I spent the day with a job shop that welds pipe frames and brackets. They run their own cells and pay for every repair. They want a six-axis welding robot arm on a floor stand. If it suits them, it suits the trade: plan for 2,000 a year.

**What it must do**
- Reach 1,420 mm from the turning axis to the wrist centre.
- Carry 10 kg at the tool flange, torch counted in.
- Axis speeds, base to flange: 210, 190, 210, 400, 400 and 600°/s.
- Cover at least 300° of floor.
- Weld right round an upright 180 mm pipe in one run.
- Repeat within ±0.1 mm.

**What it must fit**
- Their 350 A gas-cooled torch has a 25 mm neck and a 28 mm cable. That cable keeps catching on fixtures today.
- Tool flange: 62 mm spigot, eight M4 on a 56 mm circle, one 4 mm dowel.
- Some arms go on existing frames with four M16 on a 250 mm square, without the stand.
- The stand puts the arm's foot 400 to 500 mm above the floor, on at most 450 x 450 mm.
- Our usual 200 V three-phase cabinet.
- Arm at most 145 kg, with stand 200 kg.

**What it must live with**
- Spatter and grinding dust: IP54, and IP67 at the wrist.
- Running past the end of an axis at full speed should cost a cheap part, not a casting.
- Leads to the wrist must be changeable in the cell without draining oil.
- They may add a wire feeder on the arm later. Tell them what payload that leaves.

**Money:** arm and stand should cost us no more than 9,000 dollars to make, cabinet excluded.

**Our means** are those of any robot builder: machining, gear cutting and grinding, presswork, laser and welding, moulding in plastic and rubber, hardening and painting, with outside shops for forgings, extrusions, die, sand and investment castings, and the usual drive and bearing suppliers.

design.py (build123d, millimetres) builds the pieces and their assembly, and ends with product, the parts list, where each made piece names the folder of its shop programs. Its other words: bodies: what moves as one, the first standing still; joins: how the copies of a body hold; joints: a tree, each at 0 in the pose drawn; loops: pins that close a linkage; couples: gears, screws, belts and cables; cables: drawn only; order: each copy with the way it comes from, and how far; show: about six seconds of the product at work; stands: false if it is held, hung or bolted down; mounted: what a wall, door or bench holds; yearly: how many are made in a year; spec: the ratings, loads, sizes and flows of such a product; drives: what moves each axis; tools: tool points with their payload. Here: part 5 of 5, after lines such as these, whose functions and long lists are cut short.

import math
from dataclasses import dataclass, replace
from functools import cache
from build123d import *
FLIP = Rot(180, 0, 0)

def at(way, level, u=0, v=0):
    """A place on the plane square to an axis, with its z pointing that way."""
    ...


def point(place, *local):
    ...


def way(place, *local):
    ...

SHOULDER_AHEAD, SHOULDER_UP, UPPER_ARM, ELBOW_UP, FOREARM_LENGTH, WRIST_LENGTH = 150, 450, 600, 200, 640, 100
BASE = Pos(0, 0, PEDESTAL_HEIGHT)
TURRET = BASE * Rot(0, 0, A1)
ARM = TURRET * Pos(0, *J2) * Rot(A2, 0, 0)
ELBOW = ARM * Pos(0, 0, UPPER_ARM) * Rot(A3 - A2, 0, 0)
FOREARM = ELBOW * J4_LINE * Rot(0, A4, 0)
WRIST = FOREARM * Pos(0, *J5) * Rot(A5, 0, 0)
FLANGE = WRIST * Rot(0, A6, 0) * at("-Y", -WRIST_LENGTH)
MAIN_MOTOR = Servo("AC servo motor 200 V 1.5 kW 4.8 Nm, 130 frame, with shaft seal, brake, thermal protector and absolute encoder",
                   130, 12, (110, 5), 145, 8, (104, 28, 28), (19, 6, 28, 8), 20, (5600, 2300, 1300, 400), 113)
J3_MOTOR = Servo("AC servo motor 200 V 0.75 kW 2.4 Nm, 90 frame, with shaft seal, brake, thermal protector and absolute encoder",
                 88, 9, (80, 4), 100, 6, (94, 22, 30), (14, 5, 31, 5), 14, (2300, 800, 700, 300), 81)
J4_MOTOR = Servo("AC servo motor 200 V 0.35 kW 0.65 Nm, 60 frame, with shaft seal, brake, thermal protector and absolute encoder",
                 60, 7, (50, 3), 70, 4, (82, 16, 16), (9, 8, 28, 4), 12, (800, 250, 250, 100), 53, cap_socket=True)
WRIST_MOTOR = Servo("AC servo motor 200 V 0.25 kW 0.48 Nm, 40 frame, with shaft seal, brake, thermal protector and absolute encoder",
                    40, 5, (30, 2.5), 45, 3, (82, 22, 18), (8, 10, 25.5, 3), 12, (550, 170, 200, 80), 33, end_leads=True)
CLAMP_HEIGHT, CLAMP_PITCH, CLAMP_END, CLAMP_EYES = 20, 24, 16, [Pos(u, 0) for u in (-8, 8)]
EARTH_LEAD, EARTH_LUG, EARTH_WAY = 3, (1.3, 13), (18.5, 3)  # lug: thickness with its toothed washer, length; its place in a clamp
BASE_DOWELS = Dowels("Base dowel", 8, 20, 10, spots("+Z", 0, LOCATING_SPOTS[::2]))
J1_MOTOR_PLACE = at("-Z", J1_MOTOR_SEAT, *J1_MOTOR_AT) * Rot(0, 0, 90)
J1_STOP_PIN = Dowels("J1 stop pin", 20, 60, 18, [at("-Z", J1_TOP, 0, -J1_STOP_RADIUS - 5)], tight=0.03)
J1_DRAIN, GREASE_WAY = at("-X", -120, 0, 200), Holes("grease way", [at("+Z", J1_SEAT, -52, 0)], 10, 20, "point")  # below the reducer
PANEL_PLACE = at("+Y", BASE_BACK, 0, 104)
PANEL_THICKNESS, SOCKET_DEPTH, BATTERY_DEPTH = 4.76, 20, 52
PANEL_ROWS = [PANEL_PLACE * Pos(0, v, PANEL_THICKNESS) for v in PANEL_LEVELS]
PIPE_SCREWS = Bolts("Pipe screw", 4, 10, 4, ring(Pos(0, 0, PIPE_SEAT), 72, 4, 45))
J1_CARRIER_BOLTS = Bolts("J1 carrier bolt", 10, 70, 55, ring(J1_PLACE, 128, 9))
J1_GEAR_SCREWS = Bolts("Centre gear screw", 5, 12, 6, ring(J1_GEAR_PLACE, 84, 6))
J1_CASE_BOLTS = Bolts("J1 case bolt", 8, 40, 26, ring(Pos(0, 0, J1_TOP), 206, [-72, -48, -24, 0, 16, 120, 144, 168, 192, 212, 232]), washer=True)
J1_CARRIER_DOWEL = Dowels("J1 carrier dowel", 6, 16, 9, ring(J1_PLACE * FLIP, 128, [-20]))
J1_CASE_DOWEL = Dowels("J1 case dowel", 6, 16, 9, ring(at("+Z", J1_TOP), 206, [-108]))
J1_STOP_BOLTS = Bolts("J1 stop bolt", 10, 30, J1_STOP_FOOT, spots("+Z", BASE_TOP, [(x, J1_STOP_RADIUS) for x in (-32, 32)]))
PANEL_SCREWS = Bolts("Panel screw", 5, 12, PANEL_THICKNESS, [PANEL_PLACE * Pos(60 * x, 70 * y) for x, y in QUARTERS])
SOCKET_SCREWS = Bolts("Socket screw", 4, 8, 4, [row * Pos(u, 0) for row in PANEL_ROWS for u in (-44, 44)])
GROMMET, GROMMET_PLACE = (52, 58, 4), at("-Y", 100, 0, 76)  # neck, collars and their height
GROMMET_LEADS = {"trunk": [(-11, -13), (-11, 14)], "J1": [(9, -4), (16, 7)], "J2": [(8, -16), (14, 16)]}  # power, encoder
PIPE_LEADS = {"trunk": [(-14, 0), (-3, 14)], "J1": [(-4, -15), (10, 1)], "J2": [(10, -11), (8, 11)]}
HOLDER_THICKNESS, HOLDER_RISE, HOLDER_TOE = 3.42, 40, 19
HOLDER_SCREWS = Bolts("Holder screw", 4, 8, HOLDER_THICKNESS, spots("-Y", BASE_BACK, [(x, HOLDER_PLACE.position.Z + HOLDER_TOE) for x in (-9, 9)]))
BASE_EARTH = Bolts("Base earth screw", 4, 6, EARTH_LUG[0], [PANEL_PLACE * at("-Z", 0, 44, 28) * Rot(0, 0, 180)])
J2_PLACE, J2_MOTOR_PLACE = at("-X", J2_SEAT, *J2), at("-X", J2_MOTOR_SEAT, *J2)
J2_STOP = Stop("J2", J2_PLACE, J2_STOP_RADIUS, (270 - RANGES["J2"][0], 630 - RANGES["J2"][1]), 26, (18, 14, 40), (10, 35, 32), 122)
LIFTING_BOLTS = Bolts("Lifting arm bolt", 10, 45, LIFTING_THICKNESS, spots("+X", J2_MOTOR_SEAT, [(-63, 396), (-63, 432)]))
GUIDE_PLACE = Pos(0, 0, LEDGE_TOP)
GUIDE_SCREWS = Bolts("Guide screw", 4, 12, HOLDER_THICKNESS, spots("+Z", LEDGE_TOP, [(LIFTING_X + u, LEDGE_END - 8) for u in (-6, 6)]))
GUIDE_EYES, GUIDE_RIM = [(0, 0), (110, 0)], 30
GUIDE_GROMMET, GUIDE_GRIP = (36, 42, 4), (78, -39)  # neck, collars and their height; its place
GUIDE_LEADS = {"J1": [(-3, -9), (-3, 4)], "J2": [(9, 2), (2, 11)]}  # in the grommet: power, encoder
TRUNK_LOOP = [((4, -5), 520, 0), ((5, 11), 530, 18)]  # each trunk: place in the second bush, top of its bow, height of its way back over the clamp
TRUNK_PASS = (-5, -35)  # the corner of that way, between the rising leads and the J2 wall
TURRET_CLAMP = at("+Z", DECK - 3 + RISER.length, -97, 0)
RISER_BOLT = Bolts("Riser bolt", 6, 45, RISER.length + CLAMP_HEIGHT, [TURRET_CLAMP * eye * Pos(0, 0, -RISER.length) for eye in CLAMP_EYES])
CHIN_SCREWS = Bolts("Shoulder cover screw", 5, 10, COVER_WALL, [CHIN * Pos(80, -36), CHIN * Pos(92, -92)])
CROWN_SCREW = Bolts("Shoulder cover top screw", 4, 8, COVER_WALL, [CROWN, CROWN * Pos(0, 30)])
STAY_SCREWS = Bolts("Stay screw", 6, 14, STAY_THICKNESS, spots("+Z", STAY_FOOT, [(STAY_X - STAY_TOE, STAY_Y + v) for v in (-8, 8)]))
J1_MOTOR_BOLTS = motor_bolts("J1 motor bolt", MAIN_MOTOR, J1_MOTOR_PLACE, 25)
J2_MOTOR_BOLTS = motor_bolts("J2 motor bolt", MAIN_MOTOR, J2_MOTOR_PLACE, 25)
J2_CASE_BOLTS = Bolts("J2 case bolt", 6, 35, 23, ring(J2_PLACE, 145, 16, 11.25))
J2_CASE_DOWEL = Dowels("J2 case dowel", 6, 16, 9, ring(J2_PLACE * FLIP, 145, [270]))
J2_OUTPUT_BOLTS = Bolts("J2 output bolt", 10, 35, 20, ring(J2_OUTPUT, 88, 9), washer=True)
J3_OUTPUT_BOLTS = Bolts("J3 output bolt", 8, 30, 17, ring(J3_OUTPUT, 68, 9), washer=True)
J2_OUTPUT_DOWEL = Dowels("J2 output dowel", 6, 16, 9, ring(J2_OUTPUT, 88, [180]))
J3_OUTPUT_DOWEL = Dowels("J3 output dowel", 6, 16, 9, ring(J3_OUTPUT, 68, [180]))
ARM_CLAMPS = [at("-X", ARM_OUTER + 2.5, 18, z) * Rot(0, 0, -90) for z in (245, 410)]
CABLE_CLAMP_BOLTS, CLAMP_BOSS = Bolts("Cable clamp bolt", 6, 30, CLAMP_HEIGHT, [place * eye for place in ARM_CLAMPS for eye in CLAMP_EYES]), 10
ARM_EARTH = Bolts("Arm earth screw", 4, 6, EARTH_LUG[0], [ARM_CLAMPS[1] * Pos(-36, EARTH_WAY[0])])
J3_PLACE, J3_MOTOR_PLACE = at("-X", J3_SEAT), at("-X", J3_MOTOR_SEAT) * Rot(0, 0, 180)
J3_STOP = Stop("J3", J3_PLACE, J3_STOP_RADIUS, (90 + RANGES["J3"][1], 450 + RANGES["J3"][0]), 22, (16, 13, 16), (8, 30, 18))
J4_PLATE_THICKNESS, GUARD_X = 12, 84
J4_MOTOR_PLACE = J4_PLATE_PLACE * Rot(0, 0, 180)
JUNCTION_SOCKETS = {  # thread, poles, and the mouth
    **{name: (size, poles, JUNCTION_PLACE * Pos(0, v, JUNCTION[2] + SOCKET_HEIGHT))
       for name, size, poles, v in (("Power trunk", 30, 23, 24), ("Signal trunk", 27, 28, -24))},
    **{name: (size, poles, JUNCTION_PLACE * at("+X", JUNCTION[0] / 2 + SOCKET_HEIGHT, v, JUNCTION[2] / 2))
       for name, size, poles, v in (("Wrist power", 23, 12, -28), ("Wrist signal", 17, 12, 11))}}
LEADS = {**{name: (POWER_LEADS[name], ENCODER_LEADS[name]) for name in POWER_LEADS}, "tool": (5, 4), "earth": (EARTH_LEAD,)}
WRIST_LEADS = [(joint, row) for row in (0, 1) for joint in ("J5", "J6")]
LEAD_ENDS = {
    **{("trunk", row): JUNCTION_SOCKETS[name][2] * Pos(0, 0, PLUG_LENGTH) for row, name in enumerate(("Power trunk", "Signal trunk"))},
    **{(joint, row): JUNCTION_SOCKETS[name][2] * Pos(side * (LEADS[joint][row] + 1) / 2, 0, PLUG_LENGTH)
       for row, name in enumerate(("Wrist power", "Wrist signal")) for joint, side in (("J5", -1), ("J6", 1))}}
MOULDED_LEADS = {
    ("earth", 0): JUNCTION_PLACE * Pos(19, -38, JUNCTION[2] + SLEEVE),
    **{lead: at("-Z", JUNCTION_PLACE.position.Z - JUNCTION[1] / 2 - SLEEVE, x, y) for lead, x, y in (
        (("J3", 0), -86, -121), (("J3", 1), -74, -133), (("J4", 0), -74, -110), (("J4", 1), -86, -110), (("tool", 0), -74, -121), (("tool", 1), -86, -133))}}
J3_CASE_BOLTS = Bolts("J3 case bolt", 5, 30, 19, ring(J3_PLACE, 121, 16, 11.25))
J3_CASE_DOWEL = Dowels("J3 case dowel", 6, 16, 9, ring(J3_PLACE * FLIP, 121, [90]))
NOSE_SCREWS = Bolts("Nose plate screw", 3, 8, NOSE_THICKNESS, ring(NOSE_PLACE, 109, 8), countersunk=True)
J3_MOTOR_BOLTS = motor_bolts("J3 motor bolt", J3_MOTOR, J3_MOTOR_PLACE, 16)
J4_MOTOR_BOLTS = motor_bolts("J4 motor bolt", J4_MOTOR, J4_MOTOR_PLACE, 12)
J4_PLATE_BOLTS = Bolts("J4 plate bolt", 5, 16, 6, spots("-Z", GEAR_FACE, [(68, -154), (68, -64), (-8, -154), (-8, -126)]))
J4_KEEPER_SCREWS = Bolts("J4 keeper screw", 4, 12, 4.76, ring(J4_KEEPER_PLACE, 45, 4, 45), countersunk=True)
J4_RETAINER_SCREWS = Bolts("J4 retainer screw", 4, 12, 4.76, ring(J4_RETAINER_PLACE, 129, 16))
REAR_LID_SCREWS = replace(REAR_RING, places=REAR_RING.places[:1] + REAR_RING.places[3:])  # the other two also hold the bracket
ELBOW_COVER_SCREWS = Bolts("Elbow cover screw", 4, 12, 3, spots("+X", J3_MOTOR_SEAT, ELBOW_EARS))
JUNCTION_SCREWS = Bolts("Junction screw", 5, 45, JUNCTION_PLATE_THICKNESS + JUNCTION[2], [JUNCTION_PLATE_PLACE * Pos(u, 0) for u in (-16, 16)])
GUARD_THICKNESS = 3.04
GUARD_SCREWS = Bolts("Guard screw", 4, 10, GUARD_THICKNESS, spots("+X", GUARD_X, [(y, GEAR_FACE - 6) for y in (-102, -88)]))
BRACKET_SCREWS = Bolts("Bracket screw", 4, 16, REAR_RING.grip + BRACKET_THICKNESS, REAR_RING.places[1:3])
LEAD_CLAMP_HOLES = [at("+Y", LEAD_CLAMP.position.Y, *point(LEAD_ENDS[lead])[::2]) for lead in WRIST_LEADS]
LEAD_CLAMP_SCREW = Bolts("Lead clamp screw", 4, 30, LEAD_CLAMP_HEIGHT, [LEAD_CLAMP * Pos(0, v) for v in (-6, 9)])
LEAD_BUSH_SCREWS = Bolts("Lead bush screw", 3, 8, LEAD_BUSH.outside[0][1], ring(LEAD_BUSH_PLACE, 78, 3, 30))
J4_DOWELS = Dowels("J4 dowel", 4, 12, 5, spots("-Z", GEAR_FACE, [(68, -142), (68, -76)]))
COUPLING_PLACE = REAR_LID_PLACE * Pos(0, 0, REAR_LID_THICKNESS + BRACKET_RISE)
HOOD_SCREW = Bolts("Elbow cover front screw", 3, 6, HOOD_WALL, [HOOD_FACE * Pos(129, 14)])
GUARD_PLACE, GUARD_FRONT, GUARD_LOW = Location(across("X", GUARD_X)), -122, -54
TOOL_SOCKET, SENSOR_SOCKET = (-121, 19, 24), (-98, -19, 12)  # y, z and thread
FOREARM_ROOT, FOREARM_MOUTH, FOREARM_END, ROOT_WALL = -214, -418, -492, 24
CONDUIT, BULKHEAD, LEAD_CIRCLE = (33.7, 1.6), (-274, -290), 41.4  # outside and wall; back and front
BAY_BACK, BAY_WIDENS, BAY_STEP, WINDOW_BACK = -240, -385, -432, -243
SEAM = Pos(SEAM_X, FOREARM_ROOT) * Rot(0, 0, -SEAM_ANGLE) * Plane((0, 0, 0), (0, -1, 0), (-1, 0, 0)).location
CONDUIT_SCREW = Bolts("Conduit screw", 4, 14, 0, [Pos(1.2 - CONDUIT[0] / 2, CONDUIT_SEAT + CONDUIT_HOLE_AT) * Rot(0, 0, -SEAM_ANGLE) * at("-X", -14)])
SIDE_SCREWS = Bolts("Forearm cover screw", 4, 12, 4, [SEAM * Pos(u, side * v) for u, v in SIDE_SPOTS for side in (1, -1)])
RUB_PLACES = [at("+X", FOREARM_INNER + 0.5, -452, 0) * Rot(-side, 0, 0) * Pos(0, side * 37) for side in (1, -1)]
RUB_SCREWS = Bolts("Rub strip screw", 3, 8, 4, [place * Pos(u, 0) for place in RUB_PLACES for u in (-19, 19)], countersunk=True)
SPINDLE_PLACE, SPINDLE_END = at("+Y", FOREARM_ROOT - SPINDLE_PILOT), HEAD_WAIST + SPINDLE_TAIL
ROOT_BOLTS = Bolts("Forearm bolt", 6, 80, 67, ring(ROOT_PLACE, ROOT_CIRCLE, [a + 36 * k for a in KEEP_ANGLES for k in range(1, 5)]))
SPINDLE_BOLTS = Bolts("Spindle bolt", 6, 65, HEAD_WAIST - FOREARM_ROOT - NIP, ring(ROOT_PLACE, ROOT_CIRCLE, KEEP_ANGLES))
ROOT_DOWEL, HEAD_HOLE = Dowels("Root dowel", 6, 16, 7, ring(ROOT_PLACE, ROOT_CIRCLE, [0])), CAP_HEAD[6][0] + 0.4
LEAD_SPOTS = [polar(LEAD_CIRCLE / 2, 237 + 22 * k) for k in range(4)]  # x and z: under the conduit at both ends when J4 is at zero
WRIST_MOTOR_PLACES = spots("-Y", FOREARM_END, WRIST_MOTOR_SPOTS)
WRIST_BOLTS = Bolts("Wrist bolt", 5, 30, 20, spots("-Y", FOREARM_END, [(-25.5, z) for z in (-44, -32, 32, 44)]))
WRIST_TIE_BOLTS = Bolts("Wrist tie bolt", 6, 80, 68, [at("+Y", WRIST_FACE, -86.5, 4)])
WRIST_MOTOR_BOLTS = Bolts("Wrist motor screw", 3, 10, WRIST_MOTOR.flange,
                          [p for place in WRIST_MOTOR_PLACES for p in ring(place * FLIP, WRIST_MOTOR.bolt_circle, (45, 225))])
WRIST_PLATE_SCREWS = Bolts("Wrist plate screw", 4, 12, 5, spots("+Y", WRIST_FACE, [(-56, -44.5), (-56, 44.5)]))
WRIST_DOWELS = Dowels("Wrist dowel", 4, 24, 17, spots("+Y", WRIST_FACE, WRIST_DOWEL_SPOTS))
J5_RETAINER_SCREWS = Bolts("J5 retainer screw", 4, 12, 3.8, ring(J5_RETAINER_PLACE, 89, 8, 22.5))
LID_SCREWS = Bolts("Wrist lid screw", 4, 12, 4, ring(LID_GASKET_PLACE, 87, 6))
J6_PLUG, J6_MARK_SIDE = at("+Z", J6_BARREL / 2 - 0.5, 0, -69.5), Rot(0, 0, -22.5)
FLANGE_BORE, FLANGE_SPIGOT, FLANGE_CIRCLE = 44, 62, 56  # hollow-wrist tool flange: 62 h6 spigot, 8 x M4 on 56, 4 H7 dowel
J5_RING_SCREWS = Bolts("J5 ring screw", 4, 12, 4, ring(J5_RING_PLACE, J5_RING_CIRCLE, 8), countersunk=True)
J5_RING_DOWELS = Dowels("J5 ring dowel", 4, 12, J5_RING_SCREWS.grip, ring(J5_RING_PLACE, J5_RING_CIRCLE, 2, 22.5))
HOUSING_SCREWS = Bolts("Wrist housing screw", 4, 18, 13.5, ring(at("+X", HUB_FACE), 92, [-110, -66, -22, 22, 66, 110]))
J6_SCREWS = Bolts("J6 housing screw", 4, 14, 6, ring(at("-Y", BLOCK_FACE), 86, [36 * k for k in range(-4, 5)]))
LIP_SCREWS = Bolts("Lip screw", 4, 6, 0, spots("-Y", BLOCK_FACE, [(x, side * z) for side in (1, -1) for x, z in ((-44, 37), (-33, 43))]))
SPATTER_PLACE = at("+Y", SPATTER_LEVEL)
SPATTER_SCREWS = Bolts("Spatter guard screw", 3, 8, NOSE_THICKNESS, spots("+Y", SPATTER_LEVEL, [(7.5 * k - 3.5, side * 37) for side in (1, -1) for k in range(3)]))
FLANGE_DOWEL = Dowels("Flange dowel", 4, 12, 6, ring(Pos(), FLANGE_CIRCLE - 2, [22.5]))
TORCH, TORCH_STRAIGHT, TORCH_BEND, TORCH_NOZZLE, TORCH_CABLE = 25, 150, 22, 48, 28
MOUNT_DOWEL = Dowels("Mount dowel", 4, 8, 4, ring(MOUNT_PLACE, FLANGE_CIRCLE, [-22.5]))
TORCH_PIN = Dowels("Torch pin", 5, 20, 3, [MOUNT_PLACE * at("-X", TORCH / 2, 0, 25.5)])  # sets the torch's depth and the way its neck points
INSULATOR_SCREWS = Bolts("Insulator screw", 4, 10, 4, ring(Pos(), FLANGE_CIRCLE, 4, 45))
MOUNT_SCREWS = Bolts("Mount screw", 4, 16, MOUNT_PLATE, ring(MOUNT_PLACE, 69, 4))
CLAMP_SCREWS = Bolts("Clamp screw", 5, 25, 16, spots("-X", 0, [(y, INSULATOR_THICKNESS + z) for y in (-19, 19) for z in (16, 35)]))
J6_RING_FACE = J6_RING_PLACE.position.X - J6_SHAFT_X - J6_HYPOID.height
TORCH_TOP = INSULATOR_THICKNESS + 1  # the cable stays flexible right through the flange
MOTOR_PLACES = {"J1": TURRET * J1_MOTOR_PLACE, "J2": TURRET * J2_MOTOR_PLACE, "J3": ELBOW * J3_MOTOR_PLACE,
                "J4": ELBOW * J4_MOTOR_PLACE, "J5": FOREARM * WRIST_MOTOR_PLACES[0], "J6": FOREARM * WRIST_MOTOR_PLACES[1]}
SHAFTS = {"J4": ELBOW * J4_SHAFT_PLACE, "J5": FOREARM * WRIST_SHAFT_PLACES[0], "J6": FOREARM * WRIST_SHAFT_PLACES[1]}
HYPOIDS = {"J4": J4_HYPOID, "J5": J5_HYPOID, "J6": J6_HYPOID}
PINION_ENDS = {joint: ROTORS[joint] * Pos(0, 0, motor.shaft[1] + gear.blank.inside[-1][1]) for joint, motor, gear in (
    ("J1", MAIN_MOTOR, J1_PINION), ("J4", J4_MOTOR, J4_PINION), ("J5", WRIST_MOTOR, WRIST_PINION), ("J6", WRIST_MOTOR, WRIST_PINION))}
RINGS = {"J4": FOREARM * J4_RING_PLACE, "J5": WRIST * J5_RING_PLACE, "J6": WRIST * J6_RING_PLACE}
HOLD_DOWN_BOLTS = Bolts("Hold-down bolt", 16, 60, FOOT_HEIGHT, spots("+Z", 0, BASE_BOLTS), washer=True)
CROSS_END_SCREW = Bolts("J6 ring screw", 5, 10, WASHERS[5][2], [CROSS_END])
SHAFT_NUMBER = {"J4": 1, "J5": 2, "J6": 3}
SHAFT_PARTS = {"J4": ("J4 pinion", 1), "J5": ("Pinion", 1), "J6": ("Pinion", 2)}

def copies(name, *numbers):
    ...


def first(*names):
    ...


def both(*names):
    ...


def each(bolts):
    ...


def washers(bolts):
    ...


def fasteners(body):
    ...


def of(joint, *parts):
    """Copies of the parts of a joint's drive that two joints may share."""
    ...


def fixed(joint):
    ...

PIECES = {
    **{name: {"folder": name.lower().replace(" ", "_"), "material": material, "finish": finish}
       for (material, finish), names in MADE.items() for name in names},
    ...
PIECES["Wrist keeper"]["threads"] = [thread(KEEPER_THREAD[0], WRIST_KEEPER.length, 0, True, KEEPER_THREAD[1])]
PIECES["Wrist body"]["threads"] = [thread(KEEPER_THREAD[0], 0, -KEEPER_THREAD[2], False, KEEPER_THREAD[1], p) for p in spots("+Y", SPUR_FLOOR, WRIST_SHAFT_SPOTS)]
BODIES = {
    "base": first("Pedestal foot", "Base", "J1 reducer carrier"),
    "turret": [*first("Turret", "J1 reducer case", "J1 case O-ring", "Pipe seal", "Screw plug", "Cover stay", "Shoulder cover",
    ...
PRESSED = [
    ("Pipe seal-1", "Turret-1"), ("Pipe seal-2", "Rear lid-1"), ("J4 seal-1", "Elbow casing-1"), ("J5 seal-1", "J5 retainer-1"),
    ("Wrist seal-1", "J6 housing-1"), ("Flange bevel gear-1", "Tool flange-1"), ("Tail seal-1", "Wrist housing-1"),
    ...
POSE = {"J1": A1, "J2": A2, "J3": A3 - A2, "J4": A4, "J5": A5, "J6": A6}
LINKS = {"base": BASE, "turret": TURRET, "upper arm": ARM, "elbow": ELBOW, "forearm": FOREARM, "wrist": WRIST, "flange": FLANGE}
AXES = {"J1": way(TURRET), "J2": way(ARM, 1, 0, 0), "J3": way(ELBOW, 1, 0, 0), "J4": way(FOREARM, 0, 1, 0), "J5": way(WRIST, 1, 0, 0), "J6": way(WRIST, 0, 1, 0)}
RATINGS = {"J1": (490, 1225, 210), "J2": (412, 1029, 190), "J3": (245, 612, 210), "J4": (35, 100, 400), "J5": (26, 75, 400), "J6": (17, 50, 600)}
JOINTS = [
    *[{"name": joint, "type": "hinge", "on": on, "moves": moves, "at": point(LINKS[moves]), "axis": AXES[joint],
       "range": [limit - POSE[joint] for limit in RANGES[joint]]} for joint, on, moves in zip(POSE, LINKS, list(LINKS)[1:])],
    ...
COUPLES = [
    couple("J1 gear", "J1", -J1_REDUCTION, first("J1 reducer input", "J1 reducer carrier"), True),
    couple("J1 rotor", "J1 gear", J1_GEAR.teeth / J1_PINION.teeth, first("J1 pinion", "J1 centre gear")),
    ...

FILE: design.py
# ================================================================ order of assembly
# The two motor plates, the J5 retainer, the wrist housing and the J6 housing take flange sealant, the wheel nuts and wrist keepers threadlocker.
# J1 to J3 are filled with grease, J4 and the wrist with oil. These, and the threading of the cables, are no steps here
def put(names, place, travel=60, *local):
    """Copies come along the z of a place, or along another of its directions."""
    return {"put": [names] if isinstance(names, str) else names, "from": way(place, *local), "travel": travel}


def drive_in(bolts, link=Location()):
    return put(each(bolts), link * bolts.places[0], bolts.length + 30)


def washed(bolts, link=Location()):
    """Screws that come with their washers."""
    return [put(washers(bolts), link * bolts.places[0]), drive_in(bolts, link)]


def stop_steps(stop, link):
    """A stop takes its buffers on the bench, and goes onto its seat."""
    ends = [put(f"{stop.joint} {part}-{n}", link * place) for n, place in enumerate(stop.screws.places, 1) for part in ("buffer", "buffer screw")]
    return [*built(f"{stop.joint} stop", [start(f"{stop.joint} stop-1"), *ends], link * stop.seat), drive_in(stop.bolts, link)]


def built(name, steps, place, travel=80):
    return [{"group": name, "steps": steps}, put("@" + name, place, travel)]


def start(names):
    return {"put": [names] if isinstance(names, str) else names}


def bearing(name, number=1):
    return [f"{name} bearing inner-{number}", f"{name} bearing outer-{number}"]


def reducer_steps(joint, parts, o_ring, place, dowels, travel=80):
    """On the bench a reducer takes its two dowels, each with its own part backed, and the O-ring in the groove of its spigot, where grease holds it.
    Then it goes onto its seat."""
    steps = [start([f"{joint} reducer {part}-1" for part in parts]), *dowels, put(f"{joint} {o_ring} O-ring-1", place * FLIP)]
    return built(f"{joint} reducer", steps, place, travel)


def motor_steps(joint):
    """A motor takes its O-ring and gear on the bench, and goes onto its seat."""
    place = MOTOR_PLACES[joint]
    parts = of(joint, "pinion", "pinion washer", "pinion screw") if joint in PINION_ENDS else first(f"{joint} reducer input", f"{joint} draw bolt")
    seal = of(joint, "motor O-ring")
    return built(f"{joint} motor", [start(fixed(joint) + of(joint, "rotor")), *(put(part, place) for part in seal + parts)], place * FLIP, 100)


def shaft_steps(joint):
    """A hypoid pinion takes its shim, bearings and spacers, slides into its bore, and is screwed the last of the way into its ring."""
    (family, n), hypoid, back, name = SHAFT_PARTS[joint], HYPOIDS[joint], SHAFTS[joint] * FLIP, f"{joint} pinion shaft"
    parts = [f"{family} shim-{n}", bearing(family, 2 * n - 1), *of(joint, "inner spacer", "outer spacer"), bearing(family, 2 * n)]
    screwed = abs(hypoid.lead) * math.ceil((hypoid.mesh[2] - hypoid.mesh[0] + 4) / abs(hypoid.lead))
    return [{"group": name, "steps": [start(f"{joint} hypoid pinion-1"), *(put(part, back, 100) for part in parts)]},
            {"put": ["@" + name], "path": [way(back, 0, 0, screwed), way(back, 0, 0, 120)], "lead": hypoid.lead, "at": point(back)}]


def wheel_steps(joint):
    return [put(of(joint, "wheel"), SHAFTS[joint] * FLIP), put(f"Wheel nut-{SHAFT_NUMBER[joint]}", SHAFTS[joint] * FLIP)]


INWARD, OUTWARD, REARWARD = FOREARM * at("+X", 0), FOREARM * at("-X", 0), FOREARM * at("+Y", 0)
LEFT, RIGHT, UNDER_ELBOW = TURRET * at("+X", 0), TURRET * at("-X", 0), ELBOW * FLIP
FLANGE_STEPS = [
    start("J6 housing-1"), put(bearing("J6", 1), FLANGE), put("Wrist seal-1", FLANGE), put("Tool flange-1", FLANGE, 80),
    put("J6 spacer-1", FLANGE * FLIP), put(bearing("J6", 2), FLANGE * FLIP), put("J6 shim-1", FLANGE * FLIP), put("Flange bevel gear-1", FLANGE * FLIP),
    put("Flange liner-1", FLANGE, 80), put("Drain plug-2", WRIST * J6_PLUG),
]
WRIST_STEPS = [
    start("Wrist body-1"), put(bearing("J5"), INWARD), put("J5 retainer-1", INWARD), drive_in(J5_RETAINER_SCREWS, FOREARM), put("J5 seal-1", INWARD),
    *built("J5 hub", [start("J5 hub-1"), put(bearing("Cross", 1), INWARD), put("Cross spacer-1", OUTWARD), put(bearing("Cross", 2), OUTWARD),
                      drive_in(J5_RING_DOWELS, WRIST)], INWARD),
    put("J5 shim-1", OUTWARD), put("J5 hypoid ring-1", OUTWARD), drive_in(J5_RING_SCREWS, WRIST),
    *built("cross shaft", [start("Cross bevel gear-1"), put("Cross shim-1", OUTWARD)], INWARD), put("Cross shim-2", OUTWARD),
    put("J6 hypoid ring-1", OUTWARD), put("J6 ring washer-1", OUTWARD), drive_in(CROSS_END_SCREW),
    *shaft_steps("J5"), *shaft_steps("J6"), put(both("Wrist keeper"), REARWARD),
    *wheel_steps("J5"), *wheel_steps("J6"), drive_in(WRIST_DOWELS, FOREARM),
    put("Wrist motor plate-1", REARWARD), drive_in(WRIST_PLATE_SCREWS, FOREARM),
    *motor_steps("J5"), *motor_steps("J6"), drive_in(WRIST_MOTOR_BOLTS, FOREARM),
    put("Wrist gasket-1", OUTWARD), put("Wrist lid-1", OUTWARD), drive_in(LID_SCREWS, FOREARM), put("Screw plug-5", OUTWARD),
    put(copies("Lid plug", 1, 2, 3, 4), OUTWARD),
]
FOREARM_STEPS = [
    start("Forearm-1"), put("Conduit seal-1", REARWARD, 100), put("Root O-ring-1", REARWARD), drive_in(ROOT_DOWEL, FOREARM),
    *built("spindle", [start("J4 spindle-1"), put("Spindle O-ring-1", REARWARD * FLIP)], REARWARD, 150), drive_in(SPINDLE_BOLTS, FOREARM),
]
ELBOW_STEPS = [
    start("Elbow casing-1"), put(bearing("J4"), REARWARD, 100), put("J4 retainer-1", REARWARD, 100), drive_in(J4_RETAINER_SCREWS, ELBOW),
    put("J4 seal-1", REARWARD * FLIP), put("Nose plate-1", REARWARD * FLIP), drive_in(NOSE_SCREWS, ELBOW), *built("forearm", FOREARM_STEPS, REARWARD * FLIP, 140),
    put("J4 shim-1", REARWARD, 100), put("J4 hypoid ring-1", REARWARD, 100), drive_in(ROOT_BOLTS, FOREARM),
    *shaft_steps("J4"), put("J4 keeper-1", UNDER_ELBOW), drive_in(J4_KEEPER_SCREWS, ELBOW), *wheel_steps("J4"), drive_in(J4_DOWELS, ELBOW),
    put("J4 motor plate-1", UNDER_ELBOW, 170), drive_in(J4_PLATE_BOLTS, ELBOW), *motor_steps("J4"), drive_in(J4_MOTOR_BOLTS, ELBOW),
    put("Rear gasket-1", REARWARD), *built("rear lid", [start("Rear lid-1"), put("Pipe seal-2", REARWARD)], REARWARD), drive_in(REAR_LID_SCREWS, ELBOW),
    put("Screw plug-4", LEFT), put("Taper plug-3", REARWARD), put("Taper plug-4", ELBOW), put("Screw plug-6", UNDER_ELBOW),
    *reducer_steps("J3", ("case", "carrier"), "case", RIGHT, [drive_in(J3_CASE_DOWEL, ELBOW), drive_in(J3_OUTPUT_DOWEL, ARM)]), drive_in(J3_CASE_BOLTS, ELBOW),
    *stop_steps(J3_STOP, ELBOW), put("Junction plate-1", RIGHT), put("Junction box-1", RIGHT), drive_in(JUNCTION_SCREWS, ELBOW), put("J3 carrier O-ring-1", RIGHT),
]
PANEL_STEPS = [start("Connector panel-1"), put("Earth lug-1", PANEL_PLACE * FLIP), drive_in(BASE_EARTH), put("Harness holder-1", PANEL_PLACE * FLIP),
               drive_in(HOLDER_SCREWS), put("Harness grommet-1", PANEL_PLACE * FLIP)]
ORDER = [
    start("Pedestal foot-1"), put("Pedestal column-1", BASE), put("Pedestal top-1", BASE), drive_in(BASE_DOWELS), put("Base-1", BASE),
    *washed(HOLD_DOWN_BOLTS), put(copies("Hold-down washer", 1, 2, 3, 4), FLIP), put(copies("Hold-down nut", 1, 2, 3, 4), FLIP),
    *built("pipe", [start("Cable pipe-1"), put("Pipe O-ring-1", FLIP), put("Pipe bush-1", FLIP), put("Pipe bush-2", BASE)], BASE), drive_in(PIPE_SCREWS),
    put("Drain plug-1", J1_DRAIN),
    *reducer_steps("J1", ("carrier", "case", "input"), "carrier", BASE, [drive_in(J1_CASE_DOWEL, TURRET), drive_in(J1_CARRIER_DOWEL)], 130), drive_in(J1_CARRIER_BOLTS),
    put("J1 stop-1", BASE, 110), drive_in(J1_STOP_BOLTS), put("J1 centre gear-1", BASE), drive_in(J1_GEAR_SCREWS), put("J1 case O-ring-1", BASE),
    *built("turret", [start("Turret-1"), drive_in(J1_STOP_PIN)], BASE),
    *washed(J1_CASE_BOLTS), put("Pipe seal-1", BASE), put("Screw plug-1", BASE),
    *motor_steps("J1"), drive_in(J1_MOTOR_BOLTS), put("Cover stay-1", BASE), drive_in(STAY_SCREWS),
    put("Lifting arm-1", LEFT), drive_in(LIFTING_BOLTS, TURRET), put(both("Eyebolt"), BASE),
    put(both("Clamp riser"), BASE), put("Cable clamp-1", BASE), drive_in(RISER_BOLT), put(copies("Taper plug", 1, 2), BASE),
    *reducer_steps("J2", ("case", "carrier"), "case", RIGHT, [drive_in(J2_CASE_DOWEL, TURRET), drive_in(J2_OUTPUT_DOWEL, ARM)]), drive_in(J2_CASE_BOLTS, TURRET),
    *stop_steps(J2_STOP, TURRET), put("J2 carrier O-ring-1", RIGHT),
    *built("upper arm", [start("Upper arm-1"), put(copies("Core hole cap", 1, 2, 3), LEFT)], RIGHT),
    *washed(J2_OUTPUT_BOLTS, ARM), *motor_steps("J2"), drive_in(J2_MOTOR_BOLTS, TURRET),
    *built("guide", [start("Harness guide-1"), put(both("Guide bush"), BASE), put("Guide grommet-1", BASE)], BASE, 100), drive_in(GUIDE_SCREWS),
    *built("elbow", ELBOW_STEPS, LEFT), *washed(J3_OUTPUT_BOLTS, ARM), put(copies("Screw plug", 2, 3), RIGHT),
    *motor_steps("J3"), drive_in(J3_MOTOR_BOLTS, ELBOW),
    *built("wrist", WRIST_STEPS, REARWARD * FLIP, 160), drive_in(WRIST_BOLTS, FOREARM), drive_in(WRIST_TIE_BOLTS, FOREARM),
    *built("wrist housing", [start("Wrist housing-1"), put("Tail seal-1", FLANGE)], INWARD), drive_in(HOUSING_SCREWS, WRIST),
    put("Spatter guard-1", WRIST * SPATTER_PLACE, 20), drive_in(SPATTER_SCREWS, WRIST),
    drive_in(LIP_SCREWS, WRIST), *built("flange", FLANGE_STEPS, FLANGE), drive_in(J6_SCREWS, WRIST),
    put(copies("Cable clamp", 2, 3), RIGHT), drive_in(CABLE_CLAMP_BOLTS, ARM), put("Earth lug-2", RIGHT), drive_in(ARM_EARTH, ARM),
    *built("panel", PANEL_STEPS, PANEL_PLACE, 200), drive_in(PANEL_SCREWS),
    put(first("Panel socket", "Encoder socket", "Battery box"), PANEL_PLACE, 80), drive_in(SOCKET_SCREWS),
    put(copies("Rub strip", 1, 2), INWARD), *(put(each(RUB_SCREWS)[2 * k:2 * k + 2], FOREARM * place) for k, place in enumerate(RUB_PLACES)),
    {"put": ["Lead insert-1"], "path": [way(FOREARM, 0, -32, 0), way(FOREARM, -130, 0, 0)]},
    put("Conduit-1", REARWARD, 220), drive_in(CONDUIT_SCREW, FOREARM),
    put("Forearm gasket-1", FOREARM * SEAM), put("Forearm cover-1", FOREARM * SEAM), drive_in(SIDE_SCREWS, FOREARM),
    *built("guard", [start("Motor guard-1"), put(first("Tool socket", "Sensor socket"), LEFT),
                     {"put": first("Tool socket nut", "Sensor socket nut"), "path": [way(ELBOW, -14, 0, 0), way(ELBOW, 0, 70, 0)]}], LEFT, 150),
    drive_in(GUARD_SCREWS, ELBOW), put("Elbow cover-1", LEFT, 170), drive_in(ELBOW_COVER_SCREWS, ELBOW), drive_in(HOOD_SCREW, ELBOW),
    put("Shoulder cover-1", LEFT, 220), drive_in(CHIN_SCREWS, TURRET), drive_in(CROWN_SCREW, TURRET),
    put("Lead bush-1", REARWARD), drive_in(LEAD_BUSH_SCREWS, ELBOW),
    *built("coupling", [start("Coupling bracket-1"), put("Torch coupling-1", REARWARD * FLIP), put("Torch coupling nut-1", REARWARD)], REARWARD),
    drive_in(BRACKET_SCREWS, ELBOW), *(put(f"{name} plug-1", ELBOW * mouth, 20) for name, (_, _, mouth) in JUNCTION_SOCKETS.items()),
    put("Lead clamp-1", RIGHT, 30), drive_in(LEAD_CLAMP_SCREW, ELBOW),
    drive_in(FLANGE_DOWEL, FLANGE), put("Insulator-1", FLANGE), drive_in(INSULATOR_SCREWS, FLANGE), drive_in(MOUNT_DOWEL, FLANGE),
    *built("mount", [start("Torch mount-1"), drive_in(TORCH_PIN, FLANGE)], FLANGE), drive_in(MOUNT_SCREWS, FLANGE),
    {"put": first("Torch", "Torch nozzle"), "path": [way(FLANGE, -TORCH_PIN.proud - 0.5, 0, 0), way(FLANGE, 0, 0, 60)]},
    {"put": ["Clamp cap-1"], "path": [way(FLANGE, -0.5, 0, 5), way(FLANGE, -50, 0, 0)]}, drive_in(CLAMP_SCREWS, FLANGE),
]


# ================================================================ cables
BEND, TWISTED_BEND = 3.1, 4  # least bend radius, and that where J1 or J4 twists a lead, in diameters
TORSION_CABLE = "shielded PUR robot cable, torsion +-360 deg/m"
SHOULDER_RUNS = {"J1": (20, 20), "J2": (4, 20)}  # the last corner of each lead lies so far before its socket
ENCODER_SAG = Pos(42, 0, -70)  # J2's encoder lead hangs so far beside and under its socket
ELBOW_SLACK = 25  # the loops over J3 reach so much further past its axis
# The wrist's leads lie side by side in one free turn behind the rear lid, clear of the upper arm and its stop lug
WRIST_COIL = [(-66, -6, 192), (-60, -52, 202), (-28, -64, 120), (-54, 0, 98), (-42, 4, 154)]  # the corners of its middle line
WRIST_RISES = (65, 87, 19, 23)  # each lead's first corner lies so far behind the clamp


def cable(d, *stops, twisted=()):
    """A cable along corners (link, x, y, z), each rounded to its bend radius. It starts along those where J1 or J4 twists it."""
    bends, stops = [TWISTED_BEND] * len(twisted) + [BEND] * len(stops), [*twisted, *stops]
    points = [Vector(point(LINKS[link], *local)) for link, *local in stops]
    runs = [(b - a).normalized() for a, b in zip(points, points[1:])]
    through = []
    for (link, *_), bend, corner, before, after in zip(stops, bends, points, runs[:1] + runs, runs + runs[-1:]):
        reach = bend * d * math.tan(math.radians(before.get_angle(after)) / 2)
        ends = [(corner - before * reach, before), (corner + after * reach, after)] if reach > 1.5 else [(corner, (before + after).normalized())]
        through += [[link, list(end), list(heading)] for end, heading in ends]
    return {"d": d, "finish": "black rubber", "through": through, **({"name": TORSION_CABLE} if twisted else {})}


def plugged(link, place, run):
    """The last two corners of a lead that runs straight into a socket."""
    return [(link, *point(place, 0, 0, z)) for z in (run, 0)]


def up_the_pipe(name, row, top, down):
    """From a panel socket through the grommet, straight up the J1 axis through pipe and guide, and over to the place where it comes down."""
    back, (x, y) = point(PANEL_ROWS[row], 0, 0, -SOCKET_DEPTH)[1], PIPE_LEADS[name][row]
    pin, held, z = point(GROMMET_PLACE, *GROMMET_LEADS[name][row], 16)
    return [("base", pin, back, z), ("base", pin, held, z), ("base", x, y, z), ("turret", x, y, top), ("turret", *down, top)]


def over_elbow(side, end):
    """From the upper arm, past the J3 axis, into the junction."""
    x, y, _ = point(ARM_CLAMPS[1], 0, side * CLAMP_PITCH / 2, CLAMP_HEIGHT / 2 + 8)
    return [("upper arm", x, y, UPPER_ARM + ELBOW_SLACK + y), *plugged("elbow", end, end.position.X + 194)]

def trunk(row, side):
    """Power or encoders for J3 to J6: through the three clamps, over the J2 and J3 axes, to the junction."""
    x, y, high = ARM_CLAMPS[0].position.X - CLAMP_HEIGHT / 2, side * CLAMP_PITCH / 2, TURRET_CLAMP.position.Z + CLAMP_HEIGHT / 2
    beside, out = ARM_CLAMPS[0].position.Y + y, CLAMP_END + 4
    spot, top, over = TRUNK_LOOP[row]
    down = point(Pos(*GUIDE_EYES[1]), *spot)[:2]
    loop = [*up_the_pipe("trunk", row, top, down), ("turret", *down, high + over), ("turret", *TRUNK_PASS, high + over),
            ("turret", TURRET_CLAMP.position.X + 2 * CLAMP_END, y, high)]
    return cable(LEADS["trunk"][row], ("turret", TURRET_CLAMP.position.X - out, y, high), ("turret", x - 4, y, high), ("upper arm", x - 16, beside + 40, 30),
                 *(("upper arm", x, beside, z) for z in (170, *(place.position.Z + end for place in ARM_CLAMPS for end in (-out, out)))),
                 *over_elbow(side, LEAD_ENDS["trunk", row]), twisted=loop)


def from_lug(link, screw, run):
    return plugged(link, screw.places[0] * at("+X", EARTH_LUG[1], 0, EARTH_WAY[1]), run)[::-1]


def shoulder_lead(joint, row):
    """Down through the guide's grommet, and from there at rest to its socket. J2's encoder lead reaches the upper socket from below."""
    d, socket = LEADS[joint][row], (J1_MOTOR_PLACE if joint == "J1" else J2_MOTOR_PLACE) * MAIN_MOTOR.sockets()[row]
    *down, top = point(GUIDE_PLACE * Pos(*GUIDE_GRIP), *GUIDE_LEADS[joint][row], HOLDER_THICKNESS + GUIDE_GROMMET[2] + 1 + TWISTED_BEND * d)
    run = SHOULDER_RUNS[joint][row]
    sag = [("turret", *point(ENCODER_SAG * socket, 0, 0, run))] if (joint, row) == ("J2", 1) else []
    stops = sag + plugged("turret", socket, run)
    return cable(d, ("turret", *down, stops[0][3]), *stops, twisted=up_the_pipe(joint, row, top, down))


def from_junction(lead, z):
    """Down from the junction's underside, to pass below the elbow's neck."""
    x, y, top = point(MOULDED_LEADS[lead])
    return [("elbow", x, y, top), ("elbow", x, y, z)]


def behind_guard(z):
    return [("elbow", x, GUARD_FRONT + 0.7, z) for x in (-24, 30)]


def wrist_lead(k):
    """From its plug through the clamp, round a free turn behind the elbow, and through bell mouth, spindle and insert to a wrist motor.
    It twists from clamp to insert. At either end of J4 it winds half a turn round the conduit, which draws 18 mm in; the free turn gives them."""
    (joint, row), (x, z) = WRIST_LEADS[k], LEAD_SPOTS[k]
    window, bay = WINDOW_BACK - 7.5 - (7.5 - row) * k - 0.5 * row, 8 * k - 76
    loop = [("elbow", *point(LEAD_ENDS[joint, row])), ("elbow", *point(LEAD_CLAMP_HOLES[k], 0, 0, WRIST_RISES[k])),
            *(("elbow", across + x, back, up) for across, back, up in WRIST_COIL),
            ("elbow", x, SPINDLE_END + 10, ELBOW_UP + z), ("elbow", x, SPINDLE_END - 8, ELBOW_UP + z), ("forearm", x, FOREARM_ROOT, z)]
    return cable(LEADS[joint][row], ("forearm", x, window, z), ("forearm", bay, window, z - 9 * row),
                 *plugged("forearm", WRIST_MOTOR_PLACES[joint == "J6"] * WRIST_MOTOR.sockets()[row], 30), twisted=loop)


# Supplies, all from the controller's cabinet through the two panel sockets:
# - motors: 200 V three-phase from six servo amplifiers, peak 25 A (J1, J2), 13 A (J3), 8 A (J4), 6 A (J5, J6), by the power leads, with earth;
# - brakes: 24 V, 3 A in all, from the brake outputs, by two cores of each power lead; they close without current;
#   the power socket's 36 poles take 18 phases and 12 brake cores;
# - thermal protectors: wired inside each motor to its encoder, which reports them on its serial line;
# - encoders: 5 V, 0.15 A each, with their serial lines, by the encoder leads; the battery box keeps their count at 6 V;
# - tool and sensor sockets: 24 V, 1 A, from the controller's inputs and outputs, by the encoder trunk;
# - earth: from the power socket to the panel and base, to each motor's frame, and from the junction to the upper arm;
# - the amplifiers and the 24 V and 5 V supplies are fused in the cabinet, and the robot works inside an interlocked fence;
# - the stop buttons on cabinet and pendant open the amplifiers' two contactors and the brake outputs.
# The torch cable takes 350 A, wire and gas from the welding set at the coupling behind the elbow.
CABLES = [
    trunk(0, -1), trunk(1, 1),
    *[shoulder_lead(joint, row) for joint in ("J1", "J2") for row in (0, 1)],
    cable(4, *plugged("base", PANEL_ROWS[2] * at("-X", -34, 0, -12), 13)[::-1], *plugged("base", PANEL_ROWS[1] * at("-X", -34, 0, -12), 13)),
    *[cable(LEADS["J3"][row], *from_junction(("J3", row), socket.position.Z), *behind_guard(socket.position.Z), *plugged("elbow", socket, 70))
      for row, socket in enumerate(J3_MOTOR_PLACE * p for p in J3_MOTOR.sockets())],
    *[cable(LEADS["J4"][row], *from_junction(("J4", row), socket.position.Z), *plugged("elbow", socket, 28))
      for row, socket in enumerate(J4_MOTOR_PLACE * p for p in J4_MOTOR.sockets())],
    *[wrist_lead(k) for k in range(len(WRIST_LEADS))],
    cable(LEADS["tool"][0], *from_junction(("tool", 0), TOOL_SOCKET[1]), ("elbow", GUARD_X + GUARD_THICKNESS - 12, *TOOL_SOCKET[:2])),
    cable(LEADS["tool"][1], *from_junction(("tool", 1), SENSOR_SOCKET[1]), *behind_guard(SENSOR_SOCKET[1]),
          *plugged("elbow", at("-X", GUARD_X + GUARD_THICKNESS - 10, *SENSOR_SOCKET[:2]), 12)),
    cable(EARTH_LEAD, *from_lug("base", BASE_EARTH, 12), ("base", *point(BASE_EARTH.places[0], 25, 0, 32)),
          *plugged("base", PANEL_ROWS[0] * Pos(31, 0, -SOCKET_DEPTH) * FLIP, 17)),
    cable(EARTH_LEAD, *from_lug("upper arm", ARM_EARTH, 8), ("upper arm", *point(ARM_CLAMPS[1], CLAMP_END + 3, *EARTH_WAY)),
          ("upper arm", *point(ARM_CLAMPS[1], 40, CLAMP_PITCH, CLAMP_HEIGHT / 2)), *over_elbow(2, MOULDED_LEADS["earth", 0])),
    # The torch cable, a 22 mm coaxial cable in a spatter sleeve, is gripped by its two end fittings only, and twists along its whole length.
    # Its wave in the forearm stores 30 mm. With J5 at its end it leans across the flange's bore, and takes 20 of them to bend at a radius of 70.
    cable(TORCH_CABLE, ("elbow", *point(COUPLING_PLACE, 0, 0, -12)), ("forearm", 0, BULKHEAD[1] - 26, 0), ("forearm", 12, -390, -42),
          ("forearm", 4, -510, 54), ("wrist", 0, 0, 0), ("flange", 0, 0, TORCH_TOP)),
]

# J1 to J6 for a fillet weld round an upright pipe of 180 mm, in eight steps
ROUND_SEAM = [(14, 6, -17, -20, 19, -152), (19, 12, -27, -14, 24, -116), (24, 12, -27, -8, 23, -81), (29, 6, -17, -3, 16, -45), (30, -2, -3, -2, 6, -2),
              (25, -9, 7, -10, -1, 54), (18, -9, 7, -23, 0, 118), (13, -2, -3, -25, 9, 168), (14, 6, -17, -20, 19, 208)]
OVER_SEAM, CLEAR_OF_WORK = (12, 2, -23, -19, 29), (-35, -28, -20, 70, 35, 90)


def move(values, seconds, **more):
    return {"move": dict(zip(POSE, values)), "seconds": seconds, **more}


SHOW = [move((*OVER_SEAM, ROUND_SEAM[0][5]), 0.8), move(ROUND_SEAM[0], 0.3), *(move(values, 0.35, steady=True) for values in ROUND_SEAM[1:]),
        move((*OVER_SEAM, ROUND_SEAM[-1][5]), 0.3), move(CLEAR_OF_WORK, 1.1), move([0] * 6, 1)]

product = {
    "name": "Six-axis hollow-wrist arc welding robot",
    "yearly": 2000,
    "pieces": PIECES,
    "bodies": {body: names + fasteners(body) for body, names in BODIES.items()},
    "joins": [["Pedestal column-1", "Pedestal foot-1", "weld"], ["Pedestal top-1", "Pedestal column-1", "weld"],  # MAG fillets all round
              ["Torch-1", "Torch mount-1", "clamp"], ["Torch-1", "Clamp cap-1", "clamp"],
              *([bush, "Harness guide-1", "snap"] for bush in both("Guide bush")),
              *([*pair, "press"] for pair in PRESSED)],
    "joints": JOINTS,
    "couples": COUPLES,
    "loops": [{"between": ["J6 ring", "cross shaft"], "at": point(RINGS["J6"], 6, 0, J6_RING_FACE / 2), "axis": AXES["J5"]}],  # a tooth of the spline
    "drives": [{"joint": joint, "by": of(joint, "motor", "rotor"), "rated": rated, "peak": peak, "speed": speed, "brake": True,
                **({"with": "J5"} if joint == "J6" else {})} for joint, (rated, peak, speed) in RATINGS.items()],
    "tools": [{"on": "Tool flange-1", "at": point(FLANGE), "payload_kg": 10}],
    "cables": CABLES,
    "order": ORDER,
    "show": SHOW,
    "stands": False,  # four M20 floor anchors hold it
    "mounted": ["Pedestal foot-1"],
    "spec": {"grams": 130000 + 50000,  # the robot, and its pedestal
             "volts": 200, "mates": [["Tool flange-1", f"PCD {FLANGE_CIRCLE}"]],
             "loads": [{"on": "Tool flange-1", "newtons": 98, "way": [0, 0, -1], "at": point(FLANGE)}]},
}
